**Background**

A delivery operator flies medicines and groceries to islands and mountain villages, over roads and houses. Its own workshop will build and maintain the aircraft: a hexacopter delivery drone with a parachute and a cargo box.

**Goals**

- Carry 1 kg of goods for 17.5 minutes. The box takes goods of 280 x 180 x 140 mm.
- After landing, release the box without a person near, letting it fall 40 mm at most. Take up a new box that someone holds slightly low or askew.
- Keep hold of the box if its power fails, and let staff open the hold by hand.
- If control is lost, or on a ground command that doesn't pass through the flight controller, stop the motors and come down under the parachute. The aircraft may break on that landing.
- Let staff make parachute and motors safe for handling.
- Change batteries without tools.

**Constraints**

- 30 aircraft a year.
- The box measures 260 x 340 x 200 mm outside, as the landing ports take it.
- With propellers turning, the aircraft stays within 1.3 x 1.3 m and 0.7 m high.
- At most 12 kg at take-off with goods.
- The stations' chargers take six-cell, 22.2 V packs.
- Two satellite receivers with compasses need open sky above them.
- Outdoor use, including rain in flight and wet grass.
- Hard landings under power: three times the loaded weight on one side, at any point of its ground contact.
- The builder is a light machining and sheet shop with nylon printing. It can't laminate carbon fibre, and it has no injection moulding tools.

**Design reasoning**

**1. What the aircraft must lift and survive**

The mass budget is 5.53 kg airframe, 3.27 kg batteries, 0.5 kg box and 1 kg goods: 10.3 kg. Each rotor hovers at 10.3 × 9.81 / 6 = 16.8 N. I design the arms for 30 N, about full throttle. A hard landing puts 3 × 101 = 303 N on one side. The parachute's charge pushes down with up to 2 kN.

**2. Six rotors inside 1.3 m**

- 15-inch propellers stand 396.5 mm from the centre and from each other. They sweep 1,174 mm. With 17-inch ones and the same gap between discs the sweep is 2 × 447.5 + 432 = 1,327 mm, which is too wide with two arms straight out to the sides.
- Each rotor leans 3° about its arm, so that its thrust adds to its yaw torque: 16.8 × sin 3° × 0.3965 = 0.35 N m. The lean brings the two rear discs within about 12 mm of each other.
- Hover takes an estimated 1,400 W at 5,800 rpm. With 80% motor efficiency that is 0.31 N m per shaft, against 0.45 rated and 0.75 peak. At 7,800 rpm thrust grows to 16.8 × (7,800 / 5,800)² = 30 N.
- The bought 5208 outrunners drive directly on two 4 x 9 x 4 bearings. A reducer would add parts for torque that the motor already has.

**3. Open sky for two receivers**

The crown belongs to the parachute, and the discs leave no room between them. So the two side rotors hang under their arms, and a mast stands above each. A printed nylon radome covers the antenna. The price is a compass close to a motor: the receiver's base is 50 mm above the motor's mounting face.

**4. A frame of two decks**

- At the outer rib an arm brings 30 × 0.2715 = 8.1 N m. One 1.5 mm deck, some 50 mm wide there without its screw holes, would see 8,100 / 18.8 = 430 MPa, more than 6061 bears. Two such decks, 41 mm apart, carry the moment as push and pull.
- Two milled 6061 ribs, 37 mm apart, join each arm to both decks. The inner rib takes 8,100 / 37 = 220 N through M3 screws.
- Arms are bought octagonal carbon tubes, 25 x 36 x 1 mm. Bending stress is about 10 MPa. Phase wires run inside.
- A 4 mm 7075 motor plate ends in a tongue. It passes through a printed nose and 31.5 mm into the tube, so metal bridges the joint. At the nose the tongue sees 30 × 31.5 / 42.7 = 22 MPa.

**5. Batteries where hands reach them**

Under the parachute, every battery change would mean lifting out a pyrotechnic unit. Under the belly, the box is in the way. So a 12 Ah pack lies on each side of the dome, held by two straps and connected by a keyed plug. Together they hold 2 × 12 × 22.2 = 533 Wh; 17.5 minutes at 1,400 W uses 408 Wh. The motors' peak current is 6 × 35 = 210 A, or 105 A per 120 A plug.

**6. The parachute's way out**

A bought 12 kg class unit stands on a 3 mm 7075 plate. Eight standoffs lead its recoil into the inner ribs of the four slanted arms, 250 N each. The canopy's opening shock isn't known yet; its maker must give it before eyes, plate and standoffs can be worked out. The piston throws canopy and cap upward. Two catches hold the cap, and a hand can pull it off.

If the throttle signals passed only while the parachute trigger allows them, a trigger that dies in flight would drop the aircraft without its parachute. So the throttle buffer stops them on an active signal from the trigger, which then fires. Without the trigger's ready signal the aircraft doesn't take off; if it loses that signal in flight it lands, and until then the parachute and its ground command are lost. A break in the stop line alone would go unnoticed, and the parachute would open over running rotors. So that line must be tested before each take-off; how is still open. A separate termination receiver commands the trigger directly.

The arming switch under the tail has three poles. At safe they cut the trigger's supply, short the igniter and open the buffer's enable line, which blocks the motors. Should that line break in flight, the motors stop, and the trigger, still alive, fires on the fall. Whether the operator accepts these single faults over houses, or wants trigger and line doubled, is still to be asked.

**7. A box that stays on without power**

- An electromagnet would drop the box when its supply fails. I use two steel hooks that close like tongs under an aluminium bridge in the box's top.
- A servo turns a 9 mm crank, and two links work the hooks. Shut at dead centre, a crank 3° off toward open would get up to 0.06 N m, which the unpowered gears would have to hold; if they slipped, the box could fall on someone. So it shuts 6° past dead centre, on a stop milled into the latch yoke. There the links stand 7.9° off the crank's line, and the load presses it onto the stop with up to 2 × 50 × 9 × sin 7.9° = 0.12 N m.
- Closing is the hard moment. With box and squeezed pads taken as 50 N per hook at the toe's tip, 15 mm out on a 15 mm arm, the crank needs at most 2 × 50 × 9 = 0.9 N m. The servo peaks at 2 N m and is rated 0.7, enough for a short stroke.
- The toes are ramped and pick up a box held 5 mm low. Guide pins centre it.
- A hexagon key through the housing is meant to turn the crank by hand.
- The carrier hangs on four rubber mounts with through screws, so it stays on if the rubber fails.

**8. Legs that clear the box**

Vertical legs at the frame's side would run into the 260 mm box. Splayed 26°, they pass the carrier's sides with about 24 mm to spare and stand 580 mm apart. The box hangs 31 mm above the ground.

The worst landing is on a skid's end: 303 × 0.252 = 76 N m. The 15.9 mm 7075 peg between leg and skid then sees 76,000 / 395 = 193 MPa. The most loaded M3 screw in the leg flange sees about 1.5 kN, against some 2.2 kN at yield. The same landing twists the leg with 76 × sin 26° = 33 N m. Two M4 screws alone would hold the tube against that with 33,000 / 27 = 1.2 kN each on its 1 mm carbon wall, or 300 MPa. Carbon bears little more, so the tube is also bonded to its spigot, 42 mm long: 33,000 / (13 × 3,430) = 0.7 MPa in the glue. The price is that a broken tube takes its flange along. Of all these bonds, the peg's in the skid core sees most: 33,000 / (8 × 1,000) = 4 MPa.

**9. Rain and heat**

Dome, belly and top cover are formed from 1.35 mm polycarbonate and carry no load from arms, legs or box. The dome has no open vents. Foam tape seals its hatch, and a coaming stands inside the cap's skirt. A fan draws air through foam filters in the pod and blows it over the power electronics; it leaves at the 0.8 mm seam between the shells and through holes in the belly.

**Making, at 30 a year**

- Shells: vacuum formed, then routed. Their walls have draft.
- Collars, noses, mast feet, cups and radomes, housings and seats: PA12 powder prints, which need no tools. Metal bushes carry screw preload through the mast feet, battery seats and pod.
- Decks, parachute plate and carrier plate: flat, cut by laser.
- Ribs, motor plates, leg flanges and latch yoke: milled. Skid stems and cores: turned.
- Box: polypropylene sheet, cut and bent hot.
- Bought: carbon tubes, motors, propellers, speed controllers, batteries, parachute unit, servo, sensors and screws.

**Assembly and service**

1. Build each arm whole, with ribs, nose, motor and wires.
2. Fit power board and speed controllers to the lower deck, then the four slanted arms.
3. From below, add belly, fan, pod and carrier posts; then side arms and legs, whose tubes are glued and screwed to their flanges.
4. Close with the upper deck, which carries flight board, radios and battery sockets. Add the parachute.
5. Fit dome, battery seats, top cover and cap.
6. Hang the carrier and plug it in. Add propellers, batteries and box.

For service, the top cover comes off by six thumb screws and bares the parachute's screws. The dome lifts off with no lead on it. Holes in the belly admit a driver to the slanted arms' lower screws.

**Check against the brief**

- 1 kg for 17.5 minutes: to be tested in flight. The power estimate uses 77% of the charge, or 83% at 10.9 kg.
- Goods 280 x 180 x 140 mm: met. The door opening is 200 x 163 mm and the length inside over 309 mm.
- Release without a person near: to be tested.
- Fall of the box: met, 31 mm.
- Take up a low or askew box: to be tested.
- Hold without power: to be tested. The links are in compression and press the crank onto its stop, 6° past dead centre; an error of 3° still leaves it 3° past.
- Opening by hand: not shown yet. The key must overcome 0.12 N m at the stop and the drag of the unpowered gears, which has to be measured.
- Stop and parachute: to be tested, and the stop line before each take-off, for which a way is still open. With one motor out, the others can lift the weight but can't hold heading and level independently, so the parachute is the answer there too.
- Safe for handling: to be tested. The arming switch shorts the igniter and blocks the throttle buffer by a pole of its own, whatever state the trigger is in.
- Batteries without tools, 22.2 V: met.
- Box 260 x 340 x 200 mm: met over the screw heads only as drawn. A sheet box of this size would be 346 mm long and 202 mm high with them. So the sheet box is 334 mm long and 198 mm high, which makes 334 + 2.2 + 3.5 = 339.7 mm and 198 + 1.65 = 199.65 mm over the heads. But 20 K of warmth adds 334 × 0.0001 × 20 = 0.7 mm, and bending has its tolerance. The sheet must become smaller all round, or the ports must be shown to have the clearance.
- Envelope: met, 1,174 x 1,068 x 596 mm.
- 12 kg: not certain yet. The budget is 10.3 kg, and piece weights could add an estimated 0.6 kg, the box alone 0.18 kg. That leaves 9%, so the pieces must be weighed before release.
- Open sky: met. The antennas reach 516 mm, the discs 434 mm; seen from the antennas' tops, the cap rises about 13° above the horizon. Compass error beside the motors: to be tested.
- Rain and wet grass: to be tested. The motors are open and get wet. The hook slots let rain into the box, and the front camera's bezel and the leg camera's lid, 52 mm above the ground, are unsealed; all need a seal or cover that isn't in the model yet.
- Hard landing: to be tested, the bonded joints of pegs and leg tubes first. A parachute landing is expected to break the legs.
- 30 a year: met without injection moulds.

design.py (build123d, millimetres) builds the pieces and their assembly, and ends with product, the parts list, where each made piece names the folder of its shop programs. Its other words: bodies: what moves as one, the first standing still; joins: how the copies of a body hold; joints: a tree, each at 0 in the pose drawn; holds_by: the pair that keeps a setting, or hand, or load; stops: copies that meet at the end of a range; loops: pins that close a linkage; followers: pushed along until they touch; cables: drawn only; order: each copy with the way it comes from, and how far; show: about six seconds of the product at work; comes_out: pulls right out; limbs: a latch, tab or flap that bends as part of its piece; carries: the load of its use; yearly: how many are made in a year; spec: the ratings, loads, sizes and flows of such a product; drives: what moves each axis; tools: tool points with their payload; balances: it walks, flies, swims or balances. Part 1 of 4:

FILE: design.py
"""Delivery hexacopter with parachute and parcel carrier. The nose points to -y, the left side to +x."""

import math
from functools import cache

from build123d import *


# Rotors
ROTOR_R = 396.5
ARMS = (0, 60, 120, 180, 240, 300)  # bearings; the arms at 0 and 180 carry their motors underneath
ROTOR_NAMES = ("left", "rear left", "rear right", "right", "front right", "front left")
BLADE_ANGLES = (86, 147, 24, 100, 142, 28)
LEAN = 3  # each rotor leans about its arm, so that its thrust helps its yaw torque
PROP_PITCH, PROP_HUB_D, PROP_HUB_H, PROP_CLAMP_T = 127, 20, 5, 2  # a 15 x 5 inch propeller
PROP_BORE, PROP_HOLES = 4, 12  # 4 bore with two M3 at 12, the usual multirotor propeller seat
BLADE = ((7, 17, 0.5), (16, 19, 0.48), (30, 29, 0.38), (48, 37, 0.33), (70, 37, 0.35), (100, 33, 0.38), (130, 27, 0.42), (160, 21, 0.44), (178, 17, 0.42), (185, 14, 0.3), (190, 4, -1.4))  # radius, chord, share of it ahead of the radius
MOTOR_D, MOTOR_H, MOTOR_PCD, MOTOR_FOOT_T = 60, 29, 25, 5  # four M3 on 25, the usual outrunner base
STATOR_D, STATOR_H, STATOR_Z, SLOTS, POLES = 52, 8, 11, 24, 22
BEARING_D, BEARING_H, BEARING_Z = 9, 4, (1.5, 18)  # 684 bearings

# Arms and the frame between them
ARM_Z, ARM_W, ARM_H, ARM_FACET, ARM_WALL = 383, 25, 36, 7.5, 1
ARM_FROM, ARM_TO = 83, 350
GLUE = 0.15  # bond line
RIB_R, RIB_W, RIB_H, RIB_T, RIB_SCREWS, RIB_TAP = (88, 125), 44, 41, 6, 36, 10
RIB_NOTCH, RIB_PIN, LEAD_IN = 6, (2, 6), 0.5  # a pin sets each rib along its tube while the glue cures
DECK_T = 1.5
LOWER_Z, UPPER_Z = ARM_Z - RIB_H / 2 - DECK_T, ARM_Z + RIB_H / 2  # the decks' undersides
FLOOR_Z, TOP_Z = LOWER_Z + DECK_T, UPPER_Z + DECK_T  # their top faces
LOWER_OUTLINE = ((131, 24), (100, 48), (93, 84), (86, 102), (45, 126), (18, 104))  # a quarter
UPPER_OUTLINE = ((131, 24), (127, 78), (91, 109), (46, 127), (20, 116))  # a quarter
NOSE_SPIGOT = 40
NOSE = ((0, 1, 1, 0), (5, 0.97, 0.92, 0.8), (10, 0.92, 0.74, 2.8), (15, 0.84, 0.52, 5))  # along, share of width and of height, rise
PLATE_Z, PLATE_T, PLATE_D, SIDE_PLATE_D, PLATE_BORE, PLATE_SINK, SINK_D = 5, 4, 58, 42, 11, 1, 6.5
TONGUE_W, TONGUE_L = 16, 78
WIRE_D = 2.4  # 16 AWG phase wire
WIRE_WAY, MAST_WAY = (10, 6.3), (8, 5.4)  # they pass a sleeved 3.5 bullet beside two wires, and a four-way JST GH plug
COLLAR = ((0, 7), (3, 3.7), (6, 2.1), (10, 1.4))  # out from the shell, thickness
COLLAR_GAP = 0.4  # round the arm

# Shells
SKIN = 1.35
RIM_Z, EGG_DROP = 372, 6  # the egg's centre lies under the rim, which gives the dome its draft
SEAM = 0.8  # between dome and belly: the dome stands on the upper deck alone, and warm air leaves here
EGG = (151.5, 226.5, 154)  # half axes
RIM = tuple(half * math.sqrt(1 - (EGG_DROP / EGG[2]) ** 2) for half in EGG[:2])
BELLY_SPACER, BELLY_ROUND = 12, 60
BELLY_Z = LOWER_Z - BELLY_SPACER - SKIN
BAY_X, BAY_Y, SHELF_Z = 111, 117, TOP_Z + SKIN
SCOOP_X, SCOOP_Y, SCOOP_R, SCOOP_SPACER = 56, 94, 34, 50
SCOOP_Z = TOP_Z + SCOOP_SPACER + SKIN
VENT_W, VENT_Y, VENT_Z, VENT_DRAFT = 38, 140, 467, 5
DRAIN_AT, DRIVER_HOLE, BELLY_SCREW = (30, 125), 7, (30, 106)  # all of the body's openings face down
BAY_DRAFT, EDGE_R = 3, 3.2
NOTCH_GAP, NOTCH_R = 0.5, 8
COVER_OUTLINE = ((0, 137, 14), (68, 94, 120), (102, 77, 12), (104, 0, 400))  # x, y, corner radius
HATCH_OUTLINE = ((0, 114, 12), (58, 78, 60), (86, 60, 12))
COVER_SCREWS = ((0, -124), (0, 124), (95, -69), (95, 69), (-95, -69), (-95, 69))
SCOOP_SCREW = (86, 103)
COVER_GAP, GASKET_T, GASKET = 0.7, 1, (1.5, 6.5)  # the cover stands on its inserts and squeezes foam tape by 30%; the tape's edges from the hatch
COVER_TOP = COVER_GAP + SKIN
PATCH_AT, PATCH, PATCH_T = (74, 3), (28, 56), 1.2
INSERT_D, INSERT_FLANGE, INSERT_BOSS, INSERT_BOND = 11, 2.5, 5, 0.2
INSERT_RISE = INSERT_BOND + SKIN + COVER_GAP
KNOB_D, KNOB_H = 7.5, 7
BUSH_D, BUSH_L, BUSH_HOLE, SHELL_HOLE, FLANGE_SINK = 4.5, 3, 4.8, 5.2, 7.4  # metal bushes take the screws' preload through plastics

# Parachute
HEIGHT, CAP_H, CAP_DRAFT = 596, 100, 2
CAP_W, CAP_FRONT, CAP_REAR, CAP_CORNER, CAP_EDGE, CAP_WALL = 116, -9, 53, 22, 17, 1.6  # CAP_FRONT: centre of the round front
CAP_OPENING, CAP_GAP = -3, 1  # the top cover's opening from the cap's outline, and the cap's skirt over that cover
COAMING_TOP, COAMING_T, COAMING_FLANGE = 526, 1.3, 3  # the upstand inside the cap's skirt
CATCH_W, CATCH_T, CATCH_ROOT, CATCH_L, CATCH_RAMP, BARB, CATCH_PLAY = 20, 2.5, 4, 24, 40, 0.7, 0.2  # the cap's two catches; their roots lie over the can's rim
CAN_Y, CAN_D, CAN_WALL, CAN_FLOOR, CAN_PCD = -6, 96, 1.5, 6, 70
CHUTE_SPACER, CHUTE_PLATE_T, CHUTE_EDGE, CHUTE_WAIST, CHUTE_WINDOW = 30, 3, 6.5, (46, 20), (36, 58, 22)
EYE_R, EYE_RING, EYE_STUD = 54, (21, 12), 12  # from the can's axis
CORD_D, CORD_R, FAIRLEAD = 3, 50.5, (6.4, 8, 4)  # the harness; its fairleads' width, height and drop under the rim
CAN_Z = TOP_Z + CHUTE_SPACER + CHUTE_PLATE_T
CAN_H, BEAD_AT, BEAD_R = 140, 16, CAN_D / 2 + CATCH_PLAY + BARB  # the bead lies so far under the rim
PISTON_Z, PISTON_H = 10, 16
PISTON_STROKE = CAN_H - 2 - PISTON_Z - PISTON_H

# Batteries
BATTERY, BATTERY_X, BATTERY_Z, BATTERY_EDGE, BATTERY_LID = (52, 196, 76), 140, 411, 1, 4
STRAP_Y, STRAP_W, STRAP_T, BUCKLE_Z = 34, 22, 1.2, 28
SEAT_T, SEAT_FLOOR = BATTERY_Z - SHELF_Z, BUSH_L - SKIN
SEAT_WING = (121, 70)
SOCKET_AT, SOCKET, SOCKET_EARS, SOCKET_FOOT = (107, 105), (14, 14, 31), 23, 3  # the middle of its face
POLES_Z, BARRELS, BARREL_IN, CONTACT_D = (24.5, 11.5), (9, 10.5), 10, 6  # plus and minus, over the deck; the unequal barrels key the plug
PLUG, PLUG_OUT, LEAD_D = (14, 13, 26), 5, 6  # 8 AWG leads

# Landing gear
TUBE_D, TUBE_WALL, SPLAY, LEG_X, SKID_L, SKID_CAP_T = 28, 1, 26, 124, 504, 3
FLANGE_T, FLANGE_W, FLANGE_FROM, FLANGE_TO, FLANGE_NOSE, FLANGE_HEEL = 7, 46, 82, 132, 16.5, 10  # the boss runs from heel to nose about the leg's axis
FLANGE_Z = LOWER_Z - FLANGE_T
LEG_L = (FLANGE_Z - TUBE_D / 2) / math.cos(math.radians(SPLAY))  # down to the skid's axis
SPIGOT_AT, SPIGOT_L, SPIGOT_BORE, SPIGOT_HOLLOW = 8, 42, 10, (20, 24)
SPIGOT_D = TUBE_D - 2 * TUBE_WALL - 2 * GLUE
GROOVE_W, GROOVE_DEPTH, LEAD_HOLE = 8, 3, 7  # bore and holes pass the leads' MMCX and JST SH plugs; the leads are laid in the open groove
LEG_SCREW_AT, TEE_STUB = 19, 26
BORE_FIT = TUBE_D - 2 * TUBE_WALL - 2 * GLUE
STEM_L, STEM_HOLLOW, PEG_D, PEG_PLAY, PEG_DOWN = 40, (20, 35), 16, 0.1, 9.5
CORE_L, CORE_HOLLOW = 44, (20, 10)
BLADE_ANTENNA = ((130, 16), (148, 23), (183, 29), (223, 26), (280, 15))  # down the leg, out from its axis
ANTENNA_LEAD_AT, LEG_BOX_AT = 163, 309
LEG_BOX, LEG_BOX_CENTRE, LEG_BOX_WALL, LEG_LID_T = (42, 48, 20), (-37, 0, -12), 1.6, 2.4
LEG_BOX_SCREWS = (33, 39)
BAND_W, BAND_T, BAND_GAP, BAND_SCREWS, BAND_EAR, BAND_RIB = 10, 3, 1.5, 43, 4, (17, 1.5)

# Masts, from the arm's axis
WINDOW_Z, WINDOW_H, WINDOW_D, WINDOW_WALL, WINDOW_SEAT = 13, 26, 36, 2, 1
WINDOW_L = WINDOW_SEAT + WINDOW_H - COVER_GAP  # the cup stands on its screw bosses and squeezes a foam ring on the window
PANE = (28, 24)  # the foot's opening in front of the window
CUP_D, CUP_H, CUP_FLOOR, MAST_TOP = 38, 38, 2, 141
RADOME_D, RADOME_WALL, RADOME_SEAT = (32, 27), 1.2, 8
FOOT_D, FOOT_FLOOR, BOSS_X, BOSS_D, BOSS_TOP, EAR_T = 41, BUSH_L, 24.5, 9, 47, 3
LOOP, LOOP_Z = (205, 255), 2  # bearings of the service loop's two holes
LAMP_BOARD, LAMP_PLUGS, BOARD_T, BOARD_HOLE = (26, 40.5), (-15.5, 9.5), 1.6, 3.2
LAMP_Z = FOOT_FLOOR - PLATE_Z + LAMP_BOARD[1] / 2

# Under the belly
POD, POD_Y, POD_WALL = (136, 106, 58), -13, 1.6
POD_SCREWS = ((60, -58), (-60, -58), (60, 32), (-60, 32))
PANEL_OUTLINE, PANEL_T = ((-47, 10), (-47, 4), (30, 4), (30, 42), (-25, 42)), 1  # y, height over the pod's bottom
PANEL_SCREWS = ((22, 18), (-20, 34))
PORT_AT, PORT_D, PORT_RING = (33, 19), 25, (32, 3)  # the front air inlet: x, height over the pod's bottom
SLOTS_Z, INLET_SLOT, INLET_PITCH, INLETS, FILTER_T, FILTER_LAP = 29, (34, 4.5), 8, 13, 3, 3  # the rear ones, and the foam behind both
COMPUTER, COMPUTER_Y, MODEM, MODEM_Y = (80, 52, 22), -23, (56, 26, 12), 22
POD_WAYS, POD_WAY_D = ((55, 0), (-55, 0), (58, -20), (0, -40)), 10  # cable openings in the belly
CAMERA_AT, CAMERA, CAMERA_WALL, BEZEL_T = (0, -221, 336), (34, 22, 28), 1.6, 3
CAMERA_FOOT, CAMERA_SCREWS, CAMERA_WAY = (30, 72), (-158, -136), -147
CAMERA_RIBS, CAMERA_RIB = (5, 11, 17), (2.5, 1, 22)  # behind the bezel; width, rise and height
LENS_D, MODULE = 12, (20, 20, 12)

# Carrier
POST_AT, POST_D, POST_H, ROD_FLATS, ROD_H, DAMPER = (80, 78), (18, 14), 58, 7, 45, (12, 12)
POST_HOLLOW, DAMPER_NECK, DAMPER_SLEEVE, DAMPER_RING, WASHER_T = (8, 36), 8, (6, 4.3), 8, 1  # the carrier lies on the lower rings, over steel washers and through screws
CARRIER, CARRIER_T = (264, 178), 1.5
CARRIER_TOP = LOWER_Z - POST_H - ROD_H - DAMPER[1]
CARRIER_Z = CARRIER_TOP - CARRIER_T
RAIL, RAIL_Y, RAIL_SCREWS, RAIL_TAP = 8, 66, (-108, 108), 9
CHEEK_T, CHEEK_DROP, CHEEK_FOOT, CHEEK_STOP_Z, STOP_PLAY = 2, 31, 122, -22, 0.7  # a screw in each cheek limits the box's sway
CROSS_BAR, CROSS_BAR_X = (6, 140, 10), 20  # they take the hooks' pull to the rails
STAY, STAY_X = (6, CARRIER[1] / 2 - RAIL_Y - RAIL / 2, 6), (117, 43)
PAD_X, PAD_D, PAD_H, PAD_STUD = 36, 10, 17, 8  # the pads are 1.5 taller than their room over the box
GUIDE_D, GUIDE_L, GUIDE_TIP, GUIDE_TAP, GUIDE_PLAY, GUIDE_SLOT = 10, 34, (4, 8), 9, 0.6, 13
HOUSING, HOUSING_Y, HOUSING_WALL = (116, 76, 36), -19, 1.5
HOUSING_SCREWS = (102, 62)
LATCH_WAY, LATCH_SOCKET_Z, KEY_HOLE = (-82, -40), 270, 5  # where the latch's leads leave the belly, their socket, and the hole for a hexagon key

# Latch, all of it
CRANK_Z, CRANK_R, CRANK_W, CRANK_TURN = 267, 9, 7, 75
OVER_CENTRE, CRANK_STOP = 6, (6, 11, 3)  # the crank shuts so far past dead centre; its stop's ends along x, and thickness
HOOK_X, HOOK_Z, HOOK_T, HOOK_TOE, HOOK_SHANK, HOOK_RAMP = 38, 252, 4, 15, 6, (9.5, 1.9)
HOOK_ARM, LINK_L, LINK_T, PIN_D, SHOULDER_D = CRANK_Z - HOOK_Z, HOOK_X - CRANK_R, 2, 3, 4
SHOULDER_L, SHOULDER_HEAD = 2.5, (6, 3)
PIVOT_PLAY, PIN_PRESS, SERVO_PLAY = 0.03, 0.02, 0.6
YOKE, YOKE_WAIST, YOKE_SLOT, YOKE_SCREWS = (88, 12, 10.5), (56, 5), (26, 4.4), 2 * CROSS_BAR_X
SERVO, SERVO_AXIS, SERVO_HOLES, SERVO_EARS = (40.4, 20, 36.7), 10.1, (49.5, 10), (54.5, 2.5)  # standard servo case
SERVO_UP, SERVO_Y = 11.6, -14.2  # collar over the ears' seat; where that seat lies
SERVO_MID = SERVO_AXIS - SERVO[0] / 2
BRACKET_T, BRACKET_W, BRACKET_H, BRACKET_FOOT, BRACKET_SCREWS = 2, 60, 34, 22, 40
SWITCH, SWITCH_GAP, SWITCH_SLOT = (8, 8, 25), 1, 5  # it senses the head of the left hook's link screw; the slot sets its gap
SWITCH_AT = (HOOK_X + 2, HOOK_T / 2 + SHOULDER_L + SHOULDER_HEAD[1] + SWITCH_GAP + SWITCH[1] / 2)
REGULATOR, REGULATOR_AT, REGULATOR_SCREWS = (36, 20, 10), (38, -28), 24
SENSOR, SENSOR_AT, SENSOR_SCREWS, SENSOR_EYE = (22, 10, 10), (-48, -22), 15, 5  # it looks down at the box's top

# Parcel box
BOX, BOX_TOP, BOX_T, BOX_BEND = (260, 334, 198), 229, 1.2, 2  # the sheet; with its screw heads it stays within 260 x 340 x 200
BOX_FLAP, BOX_BROW, BOX_SCREW_X, BOX_SCREW_Z = 30, 10, 111, (-34, -108, -182)  # the brow is the top's turned-down front edge
BRIDGE, BOX_SLOT = (250, 152, 3), (27, 8)
BRIDGE_BAR, BRIDGE_SPINE, BRIDGE_END, BRIDGE_SCREW = 14, 26, (10, 80), (PAD_X, 38)
FLOOR_BOARD = (250, 322, 4)  # its flutes run across the box
LIP_L, LIP_H, LIP_RELIEF = 310, 25, 2  # the floor's turned-up sides
SILL_H, DOOR_GAP, DOOR_SCREW_Z = 34, 0.6, (-34, -148)  # the rear end is a door over a sill

# Electronics, all of it
ESC, ESC_R, ESC_SCREWS, ESC_FOOT = (46, 24, 10), 57, (16, 7), 6  # both screws stand outside the power board
FAN, FAN_HOLES, FAN_BORE = (50, 15), (40, 4.3), 47  # side and depth; pitch and size of a 50 fan's holes
POWER_BOARD, POWER_CORNER, POWER_HOLES, POWER_SPACER = (100, 116), 22, (76, 44), 20
POWER_Z = FLOOR_Z + POWER_SPACER
ESC_PAD_R, ESC_PAD_PITCH, BATTERY_PADS, BATTERY_PAD_Y = 24, 7.8, (7, 21), 50
LEAD_HOLES = (4.4, 2.5)  # for the batteries' and the speed controllers' leads
POWER_PLUGS = {"A": (8, -51), "B": (-8, -51), "pod": (43, -10), "fan": (39, -33), "latch": (-39, -33)}
FLIGHT_BOARD, FLIGHT_HOLES, MOUNT = 72, 64, (8, 10)
FLIGHT_Z = TOP_Z + MOUNT[1]
SIDE_PLUGS = {"radio": -22, "below": -12, "rotor": -2.5, "mast": 8.5, "aft": 21}  # y on the flight board's side edges
END_PLUGS = {"power": 8, "rotor": 21}  # x on its front and rear edges
SIGNAL_R, DROP_AT = 70, (58, -20)  # where the signal leads pass the decks
SIGNAL_GROMMET, DROP_GROMMET, GROMMET_LIP = (14, 18, 21), (8, 11, 14), 1.5  # bore, panel hole and outside of stock open grommets
UNIT_AT, UNIT_SCREWS, UNIT_FOOT = (82, 50), (11, 8), 4  # four units on the upper deck; a driver reaches their screws through the hatch
TRIGGER, RESERVE, RECEIVER, BEACON = (36, 34, 18), (36, 30, 14), (36, 24, 10), (34, 26, 9)
TERMINATOR_Y, TERMINATOR_SCREWS = 122, 24  # the termination receiver lies in the belly's tail
ARMING_Y, ARMING, ARMING_BUSH, ARMING_LEVER, ARMING_THROW = 150, (13.2, 17, 9.7), (6, 9), (3, 12.6, 6.9), 25  # the lever's diameter, length and pivot

CLEAR = {2: 2.4, 2.2: 2.6, 2.9: 3.3, 3: 3.4, 4: 4.5, 5: 5.5}  # clearance holes
CLINCH_HOLE, RIVET_HOLE, PANEL_PLAY = 4.2, 6, 0.2  # for M3 clinch nuts, M4 rivet nuts and threaded bushes
PITCH = {3: 0.5, 4: 0.7, 5: 0.8}
PILOT = {2.2: 1.7, 2.9: 2.3}  # for thread-forming screws in nylon
UP, DOWN = (Align.CENTER, Align.CENTER, Align.MIN), (Align.CENTER, Align.CENTER, Align.MAX)
FLIP = Rot(180, 0, 0)


def fourfold(x, y):
    return [(x, y), (-x, y), (-x, -y), (x, -y)]


def polar(r, angle, across=0):
    a = math.radians(angle)
    return r * math.cos(a) - across * math.sin(a), r * math.sin(a) + across * math.cos(a)


def aimed(point, way):
    """A place at that point whose z points that way."""
    return Plane(origin=point, z_dir=way).location


def on_top(points, z):
    return [Pos(x, y, z) for x, y in points]


def from_below(points, z):
    return [Pos(x, y, z) * FLIP for x, y in points]


def rounded(corners):
    """A polygon through (x, y, corner radius)."""
    with BuildSketch() as outline:
        Polygon(*[c[:2] for c in corners], align=None)
        for x, y, r in corners:
            if r:
                fillet(outline.vertices().sort_by_distance((x, y, 0))[0], r)
    return outline.sketch


def all_round(quarter):
    """The corners of a shape that is symmetric both ways, from those with x and y positive, in order from +x to +y."""
    half = [*quarter, *[(-x, y, r) for x, y, r in quarter[::-1] if x]]
    return half + [(-x, -y, r) for x, y, r in half if y]


@cache
def tapped(d, depth):
    """A blind tapped hole from z = 0 down, with its deeper core hole."""
    with BuildPart() as hole:
        Cylinder(d / 2, depth, align=DOWN)
        Cylinder((d - PITCH[d]) / 2, depth + 3 * PITCH[d], align=DOWN)
    return hole.part


def arm_section(grow=0):
    """The arm's faceted outline, grown all round."""
    w, h, facet = ARM_W / 2 + grow, ARM_H / 2 + grow, ARM_FACET + grow * (2 - math.sqrt(2))
    return rounded(all_round([(w, h - facet, 4 + grow), (w - facet, h, 4 + grow)]))


# ---- Shells; their origin is the middle of the rim


@cache
def egg(grow):
    """The dome's outer body, grown all round."""
    with BuildPart() as body:
        Sphere(1, rotation=(0, 90, 0))
        scale(by=100)
        scale(by=tuple((half + grow) / 100 for half in EGG))
    return Pos(0, 0, -EGG_DROP) * body.part


def on_egg(x, y, grow=0):
    """The place on the dome over x and y, with z square to the skin."""
    a, b, c = (half + grow for half in EGG)
    z = c * math.sqrt(1 - (x / a) ** 2 - (y / b) ** 2)
    return aimed((x, y, z - EGG_DROP), (x / a**2, y / b**2, z / c**2))


def recess(corners, floor, draft, grow):
    """A pocket pressed into the dome from above."""
    with BuildPart() as pocket:
        with BuildSketch(Plane.XY.offset(floor - RIM_Z - grow)):
            add(rounded(corners))
            if grow:
                offset(amount=grow, kind=Kind.INTERSECTION)
        extrude(amount=100, taper=-draft)
        fillet(pocket.edges().group_by(Axis.Z)[0], 2.5 + grow)
    return pocket.part


@cache
def dome_body(inset, below=0):
    """The dome as a solid with its battery bays, scoops and vents; with the skin as inset it is the room inside."""
    far = EGG[1]
    bay = recess([(BAY_X, -BAY_Y, 8), (far, -BAY_Y, 0), (far, BAY_Y, 0), (BAY_X, BAY_Y, 8)], SHELF_Z, BAY_DRAFT, inset)
    scoop = recess([(SCOOP_X, -far, 0), (far, -far, 0), (far, -SCOOP_Y, 0), (SCOOP_X, -SCOOP_Y, SCOOP_R)], SCOOP_Z, 6, inset)
    vent = recess([(-VENT_W / 2, -far, 0), (VENT_W / 2, -far, 0), (VENT_W / 2, -VENT_Y, 5), (-VENT_W / 2, -VENT_Y, 5)], VENT_Z, VENT_DRAFT, inset)
    with BuildPart() as body:
        add(egg(-inset))
        split(bisect_by=Plane.XY.offset(-below), keep=Keep.TOP)
        with PolarLocations(0, 2):
            add([bay, scoop, scoop.mirror(Plane.YZ), vent], mode=Mode.SUBTRACT)
        skin = body.faces().sort_by(SortBy.AREA)[-1]
        fillet([edge for edge in skin.edges() if edge.center().Z > ARM_H / 2], EDGE_R - inset)
    return body.part


def arm_notches():
    """Room for the six arms through both shells."""
    with BuildPart() as notches:
        for bearing in ARMS:
            with BuildSketch(Plane((*polar(BAY_X + 20, bearing), ARM_Z - RIM_Z), (*polar(1, bearing + 90), 0), (*polar(1, bearing), 0))):
                RectangleRounded(ARM_W + 2 * NOTCH_GAP, ARM_H + 2 * NOTCH_GAP, NOTCH_R)
            extrude(amount=100)
    return notches.part


def seat_screws():
    return [*fourfold(RIB_R[1], RIB_SCREWS / 2), *fourfold(*SEAT_WING)]


def socket_places():
    """On the upper deck, under the middle of each battery socket's face, with x pointing out."""
    return [Pos(side * SOCKET_AT[0], SOCKET_AT[1], TOP_Z) * Rot(0, 0, 90 - 90 * side) for side in (1, -1)]


def socket_screws():
    return [(side * (SOCKET_AT[0] - SOCKET[0] / 2), SOCKET_AT[1] + end * SOCKET_EARS / 2) for side in (1, -1) for end in (1, -1)]


def dome_holes():
    """Place, with z out of the skin, and diameter of each drilled hole."""
    lean = math.tan(math.radians(BAY_DRAFT))
    return [
        *[(Pos(x, y, SHELF_Z - RIM_Z), SHELL_HOLE) for x, y in seat_screws()],
        *[(Pos(x, y, SCOOP_Z - RIM_Z), CLEAR[3]) for x, y in fourfold(*SCOOP_SCREW)],
        *[(on_egg(x, y), SHELL_HOLE) for x, y in COVER_SCREWS],
        *[(aimed((side * (BAY_X - z * lean), SOCKET_AT[1], TOP_Z + z - RIM_Z), (side, 0, 0)), d + 1) for side in (1, -1) for z, d in zip(POLES_Z, BARRELS)],
    ]


def hatch_outline(grow=0):
    with BuildSketch() as outline:
        add(rounded(all_round(HATCH_OUTLINE[::-1])))
        if grow:
            offset(amount=grow)
    return outline.sketch


def make_dome():
    with BuildPart() as dome:
        add(dome_body(0))
        add(dome_body(SKIN, below=3), mode=Mode.SUBTRACT)
        add(arm_notches(), mode=Mode.SUBTRACT)
        extrude(hatch_outline(), amount=200, mode=Mode.SUBTRACT)
        add([place * Solid.make_cylinder(d / 2, 8, Plane.XY.offset(-4)) for place, d in dome_holes()], mode=Mode.SUBTRACT)
    return dome.part


@cache
def belly_body(inset, above=0):
    """The belly as a solid: a flat oval that rounds up to the rim, and runs on above it with its draft."""
    last, draft = math.radians(80), math.tan(math.radians(BAY_DRAFT))
    depth = (RIM_Z - BELLY_Z) / math.sin(last)
    with BuildPart() as body:
        for k in range(9):
            turn = last * k / 8
            normal = Vector(math.cos(turn) / BELLY_ROUND, math.sin(turn) / depth).normalized()
            inward = BELLY_ROUND * (1 - math.cos(turn)) + draft * depth * math.sin(turn) + inset * normal.X
            with BuildSketch(Plane.XY.offset(inset * (normal.Y if k < 8 else 1) - depth * math.sin(turn))):
                Ellipse(RIM[0] - inward, RIM[1] - inward)
        loft()
        if above:
            for z in (0, above):
                with BuildSketch(Plane.XY.offset(z)):
                    Ellipse(RIM[0] - inset + draft * z, RIM[1] - inset + draft * z)
            loft()
    return body.part


def flange_outline(grow=0):
    """The leg flange in plan, about the leg's axis."""
    inner, outer, wide, boss = FLANGE_FROM - LEG_X - grow, FLANGE_TO - LEG_X + grow, FLANGE_W / 2 + grow, TUBE_D / 2 + grow
    half = [(FLANGE_NOSE + grow, boss, 4 + grow), (outer, boss, 3.5 - grow), (outer, wide, 4 + grow), (inner, wide, 4 + grow)]
    return rounded([*half, *[(x, -y, r) for x, y, r in half[::-1]]])


def belly_openings():
    """Windows for the leg flanges, the posts, the fan and the cables."""
    with BuildSketch() as openings:
        with PolarLocations(LEG_X, 2):
            add(flange_outline(1.5))
        with Locations(*fourfold(*POST_AT)):
            Circle(POST_D[0] / 2 + 0.5)
        RectangleRounded(FAN[0] + 1, FAN[0] + 1, 4)
        with Locations(*POD_WAYS):
            Circle(POD_WAY_D / 2)
        with Locations(LATCH_WAY):
            Circle(DROP_GROMMET[1] / 2)
        with Locations((0, CAMERA_WAY)):
            Circle(4)
    return openings.sketch


def terminator_screws():
    return [(side * TERMINATOR_SCREWS / 2, TERMINATOR_Y) for side in (1, -1)]


def belly_holes():
    """The drilled holes by diameter: for screws, for the pod's bushes and the drains, for the arming switch, and for a driver at the slanted arms' lower screws, where the cooling air leaves too."""
    return {
        CLEAR[3]: [*[(0, y) for y in CAMERA_SCREWS], *fourfold(*BELLY_SCREW), *terminator_screws()],
        SHELL_HOLE: [*POD_SCREWS, *fourfold(*DRAIN_AT)],
        ARMING_BUSH[0] + PANEL_PLAY: [(0, ARMING_Y)],
        DRIVER_HOLE: [(x, y) for x, y in rib_screws() if abs(y) > RIB_W / 2],
    }


def make_belly():
    with BuildPart() as belly:
        add(belly_body(0))
        add(belly_body(SKIN, above=3), mode=Mode.SUBTRACT)
        split(bisect_by=Plane.XY.offset(-SEAM), keep=Keep.BOTTOM)
        add(arm_notches(), mode=Mode.SUBTRACT)
        extrude(belly_openings(), amount=-50, dir=(0, 0, 1), mode=Mode.SUBTRACT)
        for d, spots in belly_holes().items():
            with Locations(*spots):
                Hole(d / 2, 50)
    return belly.part


def cap_outline(grow=0):
    """The parachute cap's D in plan."""
    with BuildSketch() as outline:
        with Locations((0, CAP_FRONT)):
            Circle(CAP_W / 2 + grow)
            Rectangle(CAP_W + 2 * grow, CAP_REAR - CAP_FRONT + grow, align=(Align.CENTER, Align.MIN))
        fillet(outline.vertices().group_by(Axis.Y)[-1], CAP_CORNER + grow)
    return outline.sketch


def make_top_cover():
    with BuildPart() as cover:
        extrude(rounded(all_round(COVER_OUTLINE[::-1])), amount=200, dir=(0, 0, 1))
        add(egg(COVER_TOP), mode=Mode.INTERSECT)
        add(egg(COVER_GAP), mode=Mode.SUBTRACT)
        extrude(cap_outline(CAP_OPENING), amount=200, mode=Mode.SUBTRACT)
        with Locations(*[on_egg(x, y) for x, y in COVER_SCREWS]):
            Cylinder(CLEAR[3] / 2, 8, mode=Mode.SUBTRACT)
    return cover.part


def make_cover_gasket():
    """Foam tape round the hatch, at its free thickness."""
    with BuildPart() as gasket:
        extrude(hatch_outline(GASKET[1]), amount=200, dir=(0, 0, 1))
        extrude(hatch_outline(GASKET[0]), amount=200, dir=(0, 0, 1), mode=Mode.SUBTRACT)
        add(egg(GASKET_T), mode=Mode.INTERSECT)
        add(egg(0), mode=Mode.SUBTRACT)
    return gasket.part


def make_coaming():
    """It stands up through the top cover inside the cap's skirt, turns the rain back and keys the cap."""
    with BuildPart() as flange:
        extrude(cap_outline(COAMING_FLANGE), amount=200)
        add(egg(COVER_GAP - GLUE), mode=Mode.INTERSECT)
    with BuildPart() as coaming:
        extrude(cap_outline(CAP_OPENING - GLUE), amount=COAMING_TOP - RIM_Z)
        chamfer(coaming.edges().group_by(Axis.Z)[-1], LEAD_IN)
        add(flange.part)
        extrude(cap_outline(CAP_OPENING - GLUE - COAMING_T), amount=200, mode=Mode.SUBTRACT)
        add(egg(COVER_GAP - GLUE - COAMING_T), mode=Mode.SUBTRACT)
    return coaming.part


def make_cover_patch():
    """The raised oval on the top cover, with its origin on the cover's skin."""
    spot = on_egg(*PATCH_AT, COVER_TOP)
    with BuildPart() as patch:
        with BuildSketch():
            Ellipse(PATCH[0] / 2, PATCH[1] / 2)
        extrude(amount=30, both=True)
        with Locations(-spot.position):
            add(egg(COVER_TOP + GLUE + PATCH_T), mode=Mode.INTERSECT)
            add(egg(COVER_TOP + GLUE), mode=Mode.SUBTRACT)
    return patch.part


def cap_body(inset):
    """The cap as a solid, from its top down into the dome."""
    with BuildPart() as body:
        extrude(cap_outline(-inset).moved(Pos(0, 0, -CAP_H)), amount=CAP_H - inset, taper=CAP_DRAFT)
        fillet(body.edges().group_by(Axis.Z)[-1], CAP_EDGE - inset)
    return body.part


def cap_catch():
    """One of the two fingers that hook under the can's bead, from the middle of the can's rim; a hand's pull or the shot lets them go."""
    inner, tip, slope, end = BEAD_R + CATCH_PLAY, BEAD_R - BARB, math.tan(math.radians(CATCH_RAMP)), CATCH_ROOT - CATCH_L
    with BuildPart() as catch:
        with BuildSketch(Plane.XZ):
            Polygon((inner, CAP_EDGE), (inner, CATCH_PLAY / slope - BEAD_AT), (tip, -BEAD_AT - BARB / slope), (tip, end + 2), (inner, end), (inner + CATCH_T, end), (inner + CATCH_T, CATCH_ROOT), (CAP_W / 2, CATCH_ROOT), (CAP_W / 2, CAP_EDGE), align=None)
        extrude(amount=CATCH_W / 2, both=True)
    return catch.part


def make_parachute_cap():
    """Its origin is its top."""
    crown = RIM_Z - HEIGHT
    with BuildPart() as bead:
        extrude(cap_outline(0.5), amount=-CAP_H)
        with Locations((0, 0, crown)):
            add(egg(COVER_TOP + 4), mode=Mode.INTERSECT)
    with BuildPart() as catches:
        with Locations((0, CAN_Y, CAN_Z + CAN_H - HEIGHT)):
            with PolarLocations(0, 2):
                add(cap_catch())
        add(cap_body(CAP_WALL / 2), mode=Mode.INTERSECT)
    with BuildPart() as cap:
        add([cap_body(0), bead.part])
        add(cap_body(CAP_WALL), mode=Mode.SUBTRACT)
        with Locations((0, 0, crown)):
            add(egg(COVER_TOP + CAP_GAP), mode=Mode.SUBTRACT)
        add(catches.part)
    return cap.part


def make_cover_insert():
    """A nut that is bonded under the dome; its spigot finds the hole and is the cover's stop."""
    with BuildPart() as insert:
        Cylinder(INSERT_D / 2, INSERT_FLANGE, align=DOWN)
        Cylinder(INSERT_BOSS / 2, INSERT_RISE, align=UP)
        chamfer(insert.edges().group_by(Axis.Z)[-1], 0.3)
        Hole(3 / 2)
    return insert.part


def root_radius(bearing):
    """How far from the centre an arm's axis passes the rim."""
    x, y = polar(1, bearing)
    return 1 / math.hypot(x / RIM[0], y / RIM[1])


@cache
def root_blend(bearing):
    """The blend from the shells to an arm; its origin is where the arm's axis passes the rim, x along the arm."""
    x, y = polar(1, bearing)
    skew = math.degrees(math.atan2(y / RIM[1] ** 2, x / RIM[0] ** 2)) - bearing
    with BuildPart() as blend:
        for out, thick in COLLAR:
            with BuildSketch(Plane((out - 1, 0, 0), (*polar(1, skew + 90), 0), (*polar(1, skew), 0))):
                RectangleRounded((ARM_W + 2 * thick) / math.cos(math.radians(skew)), ARM_H + 2 * thick, NOTCH_R + thick)
        loft()
        extrude(blend.faces().filter_by(GeomType.PLANE).sort_by(Axis.X)[0], amount=18, dir=(-1, 0, 0))
    return blend.part


def shell_place(bearing):
    """Where the shells stand, seen from that blend."""
    return Pos(-root_radius(bearing), 0, RIM_Z - ARM_Z) * Rot(0, 0, -bearing)


def root_collar(bearing):
    """The blend's upper part, which lifts off the arm with the dome."""
    with BuildPart() as collar:
        add(root_blend(bearing))
        split(bisect_by=Plane.XY.offset(RIM_Z - ARM_Z), keep=Keep.TOP)
        add(shell_place(bearing) * egg(GLUE), mode=Mode.SUBTRACT)
        with BuildSketch(Plane.YZ):
            add(arm_section(COLLAR_GAP))
            Rectangle(ARM_W + 2 * COLLAR_GAP, ARM_H, align=(Align.CENTER, Align.MAX))
        extrude(amount=50, both=True, mode=Mode.SUBTRACT)
        if bearing == 0:
            split(bisect_by=Plane.XY.offset(SHELF_Z - ARM_Z - 0.4), keep=Keep.BOTTOM)  # under the battery seat
    return collar.part


def root_cradle(bearing):
    """The blend's lower part, which is bonded to the belly alone, so that the arm lifts out."""
    with BuildPart() as cradle:
        add(root_blend(bearing))
        split(bisect_by=Plane.XY.offset(RIM_Z - SEAM - ARM_Z), keep=Keep.BOTTOM)
        add(shell_place(bearing) * belly_body(-GLUE), mode=Mode.SUBTRACT)
        extrude(Plane.YZ * arm_section(COLLAR_GAP), amount=50, both=True, mode=Mode.SUBTRACT)
    return cradle.part


def other_hand(piece):
    with BuildPart() as twin:
        add(piece)
        mirror(about=Plane.XZ, mode=Mode.REPLACE)
    return twin.part


def make_side_collar():
    return root_collar(0)


def make_rear_left_collar():
    return root_collar(60)


def make_rear_right_collar():
    return other_hand(root_collar(60))


def make_side_cradle():
    return root_cradle(0)


def make_rear_left_cradle():
    return root_cradle(60)


def make_rear_right_cradle():
    return other_hand(root_cradle(60))




def rib_screws():
    return [polar(r, bearing, side * RIB_SCREWS / 2) for bearing in ARMS for r in RIB_R for side in (1, -1)]


def esc_screws():
    return [polar(ESC_R + ESC_SCREWS[0], bearing, side * ESC_SCREWS[1]) for bearing in ARMS for side in (1, -1)]


def fan_screws():
    return fourfold(FAN_HOLES[0] / 2, FAN_HOLES[0] / 2)


def unit_screws():
    return [spot for side in (1, -1) for spot in fourfold(UNIT_AT[0] - UNIT_SCREWS[0], UNIT_AT[1] + side * UNIT_SCREWS[1])]


def upper_nuts():
    return [*fourfold(*SEAT_WING), *unit_screws(), *socket_screws()]


def make_lower_deck():
    with BuildPart() as deck:
        with BuildSketch():
            add(rounded(all_round([(x, y, 5) for x, y in LOWER_OUTLINE])))
            Circle(FAN_BORE / 2, mode=Mode.SUBTRACT)
            for bearing in (60, 120, 240, 300):
                with Locations(Rot(0, 0, bearing) * Pos(sum(RIB_R) / 2, 0)):
                    RectangleRounded(24, 26, 5, mode=Mode.SUBTRACT)
            with PolarLocations(0, 2):
                add(rounded([(0, 40, 4), (23, 92, 5), (-23, 92, 5)]), mode=Mode.SUBTRACT)
            for sx, sy in fourfold(1, 1):
                with Locations((sx * 79, sy * 46)):
                    Circle(13, mode=Mode.SUBTRACT)
            with Locations(DROP_AT):
                Circle(DROP_GROMMET[1] / 2, mode=Mode.SUBTRACT)
            with Locations(*rib_screws(), *POD_SCREWS, *fourfold(*BELLY_SCREW)):
                Circle(CLEAR[3] / 2, mode=Mode.SUBTRACT)
            with Locations(*esc_screws(), *fan_screws()):
                Circle(CLINCH_HOLE / 2, mode=Mode.SUBTRACT)
            with GridLocations(*POWER_HOLES, 2, 2):
                Circle(CLEAR[3] / 2, mode=Mode.SUBTRACT)
            with Locations(*fourfold(*POST_AT)):
                Circle(CLEAR[4] / 2, mode=Mode.SUBTRACT)
        extrude(amount=DECK_T)
    return deck.part


def make_upper_deck():
    with BuildPart() as deck:
        with BuildSketch():
            add(rounded(all_round([(x, y, 5) for x, y in UPPER_OUTLINE])))
            with Locations((SOCKET_AT[0] - 13, SOCKET_AT[1] - 7), (13 - SOCKET_AT[0], SOCKET_AT[1] - 7)):
                RectangleRounded(26, 50, 5)  # under the battery sockets
            Circle(34, mode=Mode.SUBTRACT)
            with PolarLocations(sum(RIB_R) / 2, 6):
                RectangleRounded(24, 26, 5, mode=Mode.SUBTRACT)
            with PolarLocations(SIGNAL_R, 6):
                Circle(SIGNAL_GROMMET[1] / 2, mode=Mode.SUBTRACT)
            with GridLocations(0, 147, 1, 2):
                RectangleRounded(45, 61, 6, mode=Mode.SUBTRACT)
            with Locations(*fourfold(*DROP_AT)):
                Circle(DROP_GROMMET[1] / 2, mode=Mode.SUBTRACT)
            with Locations(*fourfold(112, 47)):
                RectangleRounded(20, 30, 6, mode=Mode.SUBTRACT)
            with Locations(*fourfold(84, 78)):
                SlotOverall(38, 18, mode=Mode.SUBTRACT)
            with Locations(*rib_screws(), *fourfold(*SCOOP_SCREW), *fourfold(FLIGHT_HOLES / 2, FLIGHT_HOLES / 2)):
                Circle(CLEAR[3] / 2, mode=Mode.SUBTRACT)
            with Locations(*upper_nuts()):
                Circle(CLINCH_HOLE / 2, mode=Mode.SUBTRACT)
        extrude(amount=DECK_T)
    return deck.part


def rib_outline():
    with BuildSketch() as outline:
        RectangleRounded(RIB_W, RIB_H, 1)
        with Locations((RIB_W / 2, 0), (-RIB_W / 2, 0)):
            RectangleRounded(2 * RIB_NOTCH, 12, 4, mode=Mode.SUBTRACT)
        add(arm_section(GLUE), mode=Mode.SUBTRACT)
    return outline.sketch


def rib_holes():
    return [aimed((x, y, RIB_T / 2), (0, y, 0)) for x, y in fourfold(RIB_SCREWS / 2, RIB_H / 2)]


def rib_pin_place():
    return aimed((RIB_W / 2 - RIB_NOTCH, 0, RIB_T / 2), (1, 0, 0))


def make_arm_rib():
    with BuildPart() as rib:
        extrude(rib_outline(), amount=RIB_T)
        chamfer(rib.faces().sort_by(Axis.Z)[-1].inner_wires()[0].edges(), LEAD_IN)
        with Locations(*rib_holes()):
            add(tapped(3, RIB_TAP), mode=Mode.SUBTRACT)
        with Locations(rib_pin_place()):
            Hole((RIB_PIN[0] - PIN_PRESS) / 2, RIB_PIN[1])
    return rib.part


# ---- Arms and rotors


def make_arm_tube():
    with BuildPart() as tube:
        with BuildSketch(Plane.YZ):
            add(arm_section())
            add(arm_section(-ARM_WALL), mode=Mode.SUBTRACT)
        extrude(amount=ARM_TO - ARM_FROM)
        with Locations(*[aimed((r - ARM_FROM, ARM_W / 2, 0), (0, 1, 0)) for r in RIB_R]):
            Hole(RIB_PIN[0] / 2 + 0.05, 2 * ARM_WALL)  # for the ribs' pins
    return tube.part


def arm_nose(lean):
    """Closes the tube's end and holds the motor plate's tongue at that lean; its origin is the middle of the tube's end."""
    tip = NOSE[-1][0]
    with BuildPart() as nose:
        for x, wide, high, rise in NOSE:
            with BuildSketch(Plane.YZ.offset(x)):
                with Locations((0, rise)):
                    RectangleRounded(ARM_W * wide, ARM_H * high, 11 * min(wide, high + 0.2))
        loft()
        extrude(Plane.YZ * arm_section(-ARM_WALL - GLUE), amount=NOSE_SPIGOT, dir=(-1, 0, 0))
        chamfer(nose.edges().group_by(Axis.X)[0], 0.6)
        with BuildSketch(Plane.YZ.offset(-NOSE_SPIGOT)):
            with Locations((0, -6)):
                RectangleRounded(18, 17, 6)  # cored out
        extrude(amount=NOSE_SPIGOT + 2, mode=Mode.SUBTRACT)
        mouth = Plane.YZ.offset(tip).rotated((lean, 0, 0))
        with BuildSketch(mouth):
            with Locations((0, PLATE_Z + PLATE_T / 2)):
                Rectangle(TONGUE_W + 2 * GLUE, PLATE_T + 2 * GLUE)
        extrude(amount=ROTOR_R - TONGUE_L - ARM_TO - tip, mode=Mode.SUBTRACT)  # the tongue stops on the slot's end
        with BuildSketch(mouth):
            with Locations((0, PLATE_Z + PLATE_T / 2)):
                Rectangle(TONGUE_W + 2 * (GLUE + LEAD_IN), PLATE_T + 2 * (GLUE + LEAD_IN))
        extrude(amount=-2 * LEAD_IN, taper=30, mode=Mode.SUBTRACT)
        with BuildSketch(mouth):
            with Locations((0, PLATE_Z + PLATE_T + WIRE_WAY[1])):
                RectangleRounded(WIRE_WAY[0], WIRE_WAY[1] + 2, 2.5, align=(Align.CENTER, Align.MAX))  # the motor's wires lie on the tongue
            RectangleRounded(*MAST_WAY, 1)  # the mast's cable, or a drain
        extrude(amount=-NOSE_SPIGOT - tip, mode=Mode.SUBTRACT)
    return nose.part


def make_anticlockwise_nose():
    return arm_nose(LEAN)


def make_clockwise_nose():
    return arm_nose(-LEAN)


def motor_screws():
    return [polar(MOTOR_PCD / 2, 45 + 90 * k) for k in range(4)]


def plate_outline(d):
    with BuildSketch() as outline:
        Circle(d / 2)
        Rectangle(TONGUE_L, TONGUE_W, align=(Align.MAX, Align.CENTER))
        fillet(outline.vertices().filter_by(lambda v: -d / 2 < v.X < 0), 3.5)
        chamfer(outline.vertices().group_by(Axis.X)[0], 1)
        Circle(PLATE_BORE / 2, mode=Mode.SUBTRACT)
        if d == PLATE_D:
            for bearing in (0, 90, 270):
                SlotArc(Edge.make_circle(21, start_angle=bearing - 28, end_angle=bearing + 28), 8, mode=Mode.SUBTRACT)  # cooling air
    return outline.sketch


def motor_plate(d, sink):
    with BuildPart() as plate:
        extrude(plate_outline(d), amount=PLATE_T)
        with Locations(*motor_screws()):
            Hole(CLEAR[3] / 2)
            if sink:
                Cylinder(SINK_D / 2, sink, align=UP, mode=Mode.SUBTRACT)
    return plate.part


def make_motor_plate():
    return motor_plate(PLATE_D, PLATE_SINK)


def make_side_motor_plate():
    return motor_plate(SIDE_PLATE_D, 0)


def make_motor_base():
    with BuildPart() as base:
        Cylinder(16.5, MOTOR_FOOT_T, align=UP)
        Cylinder(7, BEARING_Z[1] + BEARING_H, align=UP)
        with BuildSketch(Plane.XY.offset(6)):
            Circle(MOTOR_D / 2 - 2)
            Circle(MOTOR_D / 2 - 4, mode=Mode.SUBTRACT)
        extrude(amount=3)
        for k in range(8):
            with BuildSketch(Plane.XZ.rotated((0, 0, 22.5 + 45 * k))):
                Polygon((16, 0.5), (24, 2), (27.5, 6.5), (26.5, 8), (23, 4.5), (16, 3.5), align=None)
            extrude(amount=1.5, both=True)
        Hole(BEARING_D / 2 - 0.5)
        with Locations((0, 0, BEARING_Z[0] + BEARING_H)):
            Cylinder(BEARING_D / 2, 2 * BEARING_H, align=DOWN, mode=Mode.SUBTRACT)
        with Locations((0, 0, BEARING_Z[1])):
            Cylinder(BEARING_D / 2, BEARING_H, align=UP, mode=Mode.SUBTRACT)
        with Locations(*motor_screws()):
            Hole(3 / 2)
    return base.part


def make_motor_stator():
    with BuildPart() as stator:
        with BuildSketch(Plane.XY.offset(STATOR_Z)):
            Circle(STATOR_D / 2)
            with PolarLocations(STATOR_D / 2 - 5, SLOTS, 180 / SLOTS):
                Rectangle(11, 1, mode=Mode.SUBTRACT)
            Circle(7, mode=Mode.SUBTRACT)
        extrude(amount=STATOR_H)
        with BuildSketch(Plane.XY.offset(STATOR_Z + STATOR_H / 2)):
            with PolarLocations(STATOR_D / 2 - 5.2, SLOTS):
                Rectangle(8, 3.2)  # the coils' ends
        extrude(amount=STATOR_H / 2 + 2.5, both=True)
    return stator.part


def make_motor_bearing():
    with BuildPart() as bearing:
        Cylinder(BEARING_D / 2, BEARING_H, align=UP)
        Hole(PROP_BORE / 2 + 0.01)
    return bearing.part


def make_motor_bell():
    top, ring = MOTOR_H - 4, MOTOR_D / 2 - 1.3
    with BuildPart() as bell:
        with BuildSketch(Plane.XZ):
            Polygon((ring - 1, 9.6), (ring, 9.6), (ring, 20), (MOTOR_D / 2, 21), (MOTOR_D / 2, 23.5), (ring - 0.5, top), (ring - 3.2, top), (ring - 3.2, 22.5), (ring - 1, 21), align=None)
        revolve(axis=Axis.Z)
        with BuildSketch(Plane.XY.offset(STATOR_Z - 0.5)):
            with PolarLocations(STATOR_D / 2 + 1.1, POLES):
                Rectangle(1.6, 5.6)  # magnets
        extrude(amount=STATOR_H + 1)
        with BuildSketch(Plane.XY.offset(top - 2.4)):
            with PolarLocations(ring / 2 + 3, 6, 30):
                Rectangle(ring - 11, 3)  # spokes
        extrude(amount=2.2)
        with Locations((0, 0, MOTOR_H)):
            Cylinder(PROP_HUB_D / 2 - 0.5, 6.7, align=DOWN)
            Cylinder(2.8, MOTOR_H - BEARING_Z[1] - BEARING_H, align=DOWN)  # shoulder on the upper bearing
        with Locations((0, 0, 0.3)):
            Cylinder(PROP_BORE / 2 - 0.01, MOTOR_H + PROP_HUB_H + 1, align=UP)
            Cylinder(2.8, BEARING_Z[0] - 0.35, align=UP)  # retainer under the lower bearing
        with Locations((PROP_HOLES / 2, 0, MOTOR_H), (-PROP_HOLES / 2, 0, MOTOR_H)):
            Hole(3 / 2, 6)
    return bell.part


def blade_section(r, chord, ahead, hand):
    """A cambered section at its helix angle; hand is 1 for a blade that turns anticlockwise."""
    angle = math.atan(PROP_PITCH / (2 * math.pi * max(r, 48))) * min(max(r - 7, 0) / 35, 1)
    thick = max(4.2 - r / 30, 0.06 * chord, 0.7)
    camber = 0.04 * chord * min(r / 48, 1) ** 2

    def point(share, side):
        along = chord * (ahead - share)
        high = 4 * camber * share * (1 - share) + side * (1.2 * thick * math.sqrt(share) * (1 - share) + 0.15)
        return r, hand * (along * math.cos(angle) - high * math.sin(angle)), along * math.sin(angle) + high * math.cos(angle)

    shares = (0, 0.1, 0.3, 0.6, 1)
    back, face = [point(s, 1) for s in shares], [point(s, -1) for s in shares]
    return Face(Wire([Edge.make_spline(back), Edge.make_line(back[-1], face[-1]), Edge.make_spline(face[::-1]), Edge.make_line(face[0], back[0])]))


def propeller(hand):
    """Its origin is the middle of its hub."""
    with BuildPart() as blade:
        loft([blade_section(*row, hand) for row in BLADE])
    with BuildPart() as prop:
        Cylinder(PROP_HUB_D / 2 + 1.5, PROP_HUB_H)
        with PolarLocations(0, 2):
            add(blade.part)
        Hole(PROP_BORE / 2 + 0.02)
        with GridLocations(PROP_HOLES, 0, 2, 1):
            Hole(3.1 / 2)
    return prop.part


def make_anticlockwise_propeller():
    return propeller(1)


def make_clockwise_propeller():
    return propeller(-1)


def make_propeller_clamp():
    with BuildPart() as clamp:
        with BuildSketch():
            SlotOverall(PROP_HUB_D + 1, 12)
            Circle(PROP_BORE / 2 + 0.15, mode=Mode.SUBTRACT)
            with GridLocations(PROP_HOLES, 0, 2, 1):
                Circle(3.2 / 2, mode=Mode.SUBTRACT)
        extrude(amount=PROP_CLAMP_T)
    return clamp.part


# ---- Masts; foot and cup have their origin on the arm's axis


def mast_spine(width):
    """The flat back of foot and cup, in plan."""
    with BuildSketch() as spine:
        with Locations((0, 18.5)):
            RectangleRounded(width, 9, 3)
    return spine.sketch

def mast_foot(side):
    """For the left (1) or right (-1) arm."""
    low = -PLATE_Z
    with BuildPart() as foot:
        with BuildSketch(Plane.XY.offset(low)):
            Circle(FOOT_D / 2)
            SlotCenterToCenter(2 * BOSS_X, BOSS_D)
        extrude(amount=WINDOW_Z - low)
        with BuildSketch(Plane.XY.offset(low)):
            add(mast_spine(30))
            SlotCenterToCenter(2 * BOSS_X, BOSS_D)
        extrude(amount=BOSS_TOP - low)
        with Locations((0, 0, WINDOW_Z)):
            Cylinder(FOOT_D / 2, WINDOW_H + 2, align=UP)
            Cylinder(CUP_D / 2 + 0.3, BOSS_TOP, align=UP, mode=Mode.SUBTRACT)
            Box(PANE[0], FOOT_D, PANE[1], align=(Align.CENTER, Align.MAX, Align.MIN), mode=Mode.SUBTRACT)
        with BuildSketch(Plane.XY.offset(low + FOOT_FLOOR)):
            Circle(WINDOW_D / 2 - WINDOW_WALL)
            with GridLocations(0, LAMP_BOARD[0] + 2, 1, 2):
                Rectangle(5, 6, mode=Mode.SUBTRACT)  # guides for the lamp board
            Rectangle(BOARD_T + 0.2, LAMP_BOARD[0] + 0.4)
        extrude(amount=WINDOW_Z - low - FOOT_FLOOR, mode=Mode.SUBTRACT)
        with Locations((0, 0, WINDOW_Z)):
            Hole(WINDOW_D / 2 + 0.2, WINDOW_SEAT)
        with Locations(*[(x, y, WINDOW_Z) for x, y in motor_screws()]):
            CounterBoreHole(BUSH_HOLE / 2, FLANGE_SINK / 2, WINDOW_Z - low - FOOT_FLOOR)
        with Locations((BOSS_X, 0, BOSS_TOP), (-BOSS_X, 0, BOSS_TOP)):
            Hole(PILOT[2.9] / 2, 10)
        with BuildSketch(Plane.YZ.offset(-side * 2 * BOARD_T)):
            with Locations((0, low + FOOT_FLOOR - 0.4)):
                RectangleRounded(*MAST_WAY[::-1], 1, align=(Align.CENTER, Align.MIN))  # the cable's way in
        extrude(amount=-side * 2 * BOSS_X, mode=Mode.SUBTRACT)
        if side < 0:
            with Locations(*[aimed((*polar(FOOT_D / 2, bearing), LOOP_Z), (*polar(1, sum(LOOP) / 2), 0)) for bearing in LOOP]):
                Cylinder(1.7, 24, mode=Mode.SUBTRACT)  # for the cable's service loop
    return foot.part


def make_mast_foot():
    return mast_foot(1)


def make_right_mast_foot():
    return mast_foot(-1)


def make_mast_gasket():
    """At its free thickness."""
    with BuildPart() as gasket:
        Cylinder(WINDOW_D / 2 + 0.5, GASKET_T, align=UP)
        Hole(WINDOW_D / 2 - WINDOW_WALL - 0.5)
    return gasket.part


def make_mast_window():
    with BuildPart() as window:
        Cylinder(WINDOW_D / 2, WINDOW_L, align=UP)
        Hole(WINDOW_D / 2 - WINDOW_WALL)
    return window.part


def make_mast_cup():
    low = WINDOW_Z + WINDOW_H
    with BuildPart() as cup:
        with Locations((0, 0, low)):
            Cylinder(CUP_D / 2, CUP_H, align=UP)
        with BuildSketch(Plane.XY.offset(BOSS_TOP)):
            SlotCenterToCenter(2 * BOSS_X, BOSS_D)
        extrude(amount=EAR_T)
        extrude(mast_spine(24).moved(Pos(0, 0, BOSS_TOP + 0.3)), amount=low + CUP_H - BOSS_TOP - 0.3)
        with Locations((0, 0, low + CUP_H)):
            Hole(RADOME_D[0] / 2 + GLUE, RADOME_SEAT)
            Hole(RADOME_D[0] / 2 - RADOME_WALL, CUP_H - CUP_FLOOR)
        with Locations((7, 0), (-7, 0)):
            Hole(4)  # the antenna's lead
        with Locations((BOSS_X, 0), (-BOSS_X, 0)):
            Hole(CLEAR[2.9] / 2)
    return cup.part


def make_radome():
    """Its origin is level with the cup's top."""
    high, (wide, narrow) = MAST_TOP - WINDOW_Z - WINDOW_H - CUP_H, (d / 2 for d in RADOME_D)
    with BuildPart() as radome:
        with BuildSketch(Plane.XZ):
            add(rounded([(0, high - RADOME_WALL, 0), (narrow - RADOME_WALL, high - RADOME_WALL, 0), (wide - RADOME_WALL, 0, 0), (wide - RADOME_WALL, -RADOME_SEAT, 0), (wide - 0.4, -RADOME_SEAT, 0), (wide, 0.4 - RADOME_SEAT, 0), (wide, 0, 0), (narrow, high, 1), (0, high, 0)]))
        revolve(axis=Axis.Z)
    return radome.part


def make_satellite_antenna():
    """A helix on its receiver."""
    with BuildPart() as antenna:
        Cylinder(14.4, 24, align=UP)
        Cylinder(10, 92, align=UP)
        fillet(antenna.edges().group_by(Axis.Z)[-1], 2)
    return antenna.part


def make_lamp_board():
    with BuildPart() as board:
        Box(*LAMP_BOARD, BOARD_T, align=UP)
    return board.part


# ---- Landing gear; z runs up along the leg, from where its axis meets the flange


def flange_screws():
    return [(r - LEG_X, side * RIB_SCREWS / 2) for r in RIB_R for side in (1, -1)]


def leg_screw_places(radius):
    return [aimed((0, side * radius, -LEG_SCREW_AT), (0, side, 0)) for side in (1, -1)]


def flange_boss(nose=FLANGE_NOSE):
    """In plan; the leg's tube butts on it."""
    return rounded([(nose, TUBE_D / 2, 4), (-FLANGE_HEEL, TUBE_D / 2, 10), (-FLANGE_HEEL, -TUBE_D / 2, 10), (nose, -TUBE_D / 2, 4)])


def make_leg_flange():
    """Plate and spigot in one, so that no screws lie between leg and plate."""
    level, end = Rot(0, SPLAY, 0), SPIGOT_AT + SPIGOT_L
    with BuildPart() as flange:
        extrude(level * flange_outline(), amount=FLANGE_T)
        extrude(level * flange_boss(), amount=-TUBE_D)
        split(bisect_by=Plane.XY.offset(-SPIGOT_AT), keep=Keep.TOP)
        with Locations((0, 0, -SPIGOT_AT)):
            Cylinder(SPIGOT_D / 2, SPIGOT_L, align=DOWN)
        chamfer(flange.edges().group_by(Axis.Z)[0], 1)
        Hole(SPIGOT_BORE / 2, end)
        with Locations((0, 0, -end)):
            Cylinder(SPIGOT_HOLLOW[0] / 2, SPIGOT_HOLLOW[1], align=UP, mode=Mode.SUBTRACT)
        with Locations(*[level * Pos(x, y, FLANGE_T) for x, y in flange_screws()]):
            Hole(CLEAR[3] / 2, FLANGE_T)
        with Locations(level * Pos(-SPIGOT_BORE / 4, 0, FLANGE_T)):
            Box(LEG_X - FLANGE_FROM, GROOVE_W, GROOVE_DEPTH, align=(Align.MAX, Align.CENTER, Align.MAX), mode=Mode.SUBTRACT)
        with Locations((0, 0, -LEG_SCREW_AT)):
            Cylinder(4 / 2, TUBE_D, rotation=(90, 0, 0), mode=Mode.SUBTRACT)
    return flange.part


def make_leg_tube():
    with BuildPart() as tube:
        with BuildSketch(Plane.XY.offset(-SPIGOT_AT)):
            Circle(TUBE_D / 2)
            Circle(TUBE_D / 2 - TUBE_WALL, mode=Mode.SUBTRACT)
        extrude(amount=SPIGOT_AT + TEE_STUB - LEG_L)
        with Locations((0, 0, -LEG_SCREW_AT)):
            Cylinder(4.1 / 2, 2 * TUBE_D, rotation=(90, 0, 0), mode=Mode.SUBTRACT)
        with Locations(*[aimed((-TUBE_D / 2, 0, -down), (1, 0, 0)) for down in (ANTENNA_LEAD_AT, LEG_BOX_AT)]):
            Cylinder(LEAD_HOLE / 2, 6, mode=Mode.SUBTRACT)  # cable holes
    return tube.part


def make_skid_tee():
    """The saddle round the stem.  Its origin is on the skid's axis."""
    with BuildPart() as tee:
        for z, long in ((7, 35), (13, 32), (19, 29), (TEE_STUB, TUBE_D)):
            with BuildSketch(Plane.XY.offset(z)):
                Ellipse(TUBE_D / 2, long / 2 + 0.01)
        loft()
        Cylinder(TUBE_D / 2 + GLUE, 60, rotation=(90, 0, 0), mode=Mode.SUBTRACT)
        with Locations((0, 0, TEE_STUB)):
            CounterSinkHole(PEG_D / 2 + GLUE, PEG_D / 2 + 1, counter_sink_angle=90)
    return tee.part


def make_skid_stem():
    """It takes the skid's moment from the core into the leg; its origin is on the skid's axis."""
    with BuildPart() as stem:
        with Locations((0, 0, TEE_STUB)):
            Cylinder(BORE_FIT / 2, STEM_L, align=UP)
            Cylinder((PEG_D - PEG_PLAY) / 2, TEE_STUB + PEG_DOWN, align=DOWN)
        chamfer(stem.edges().group_by(Axis.Z)[0] + stem.edges().group_by(Axis.Z)[-1], LEAD_IN)
        with Locations((0, 0, TEE_STUB + STEM_L)):
            Hole(STEM_HOLLOW[0] / 2, STEM_HOLLOW[1])
    return stem.part
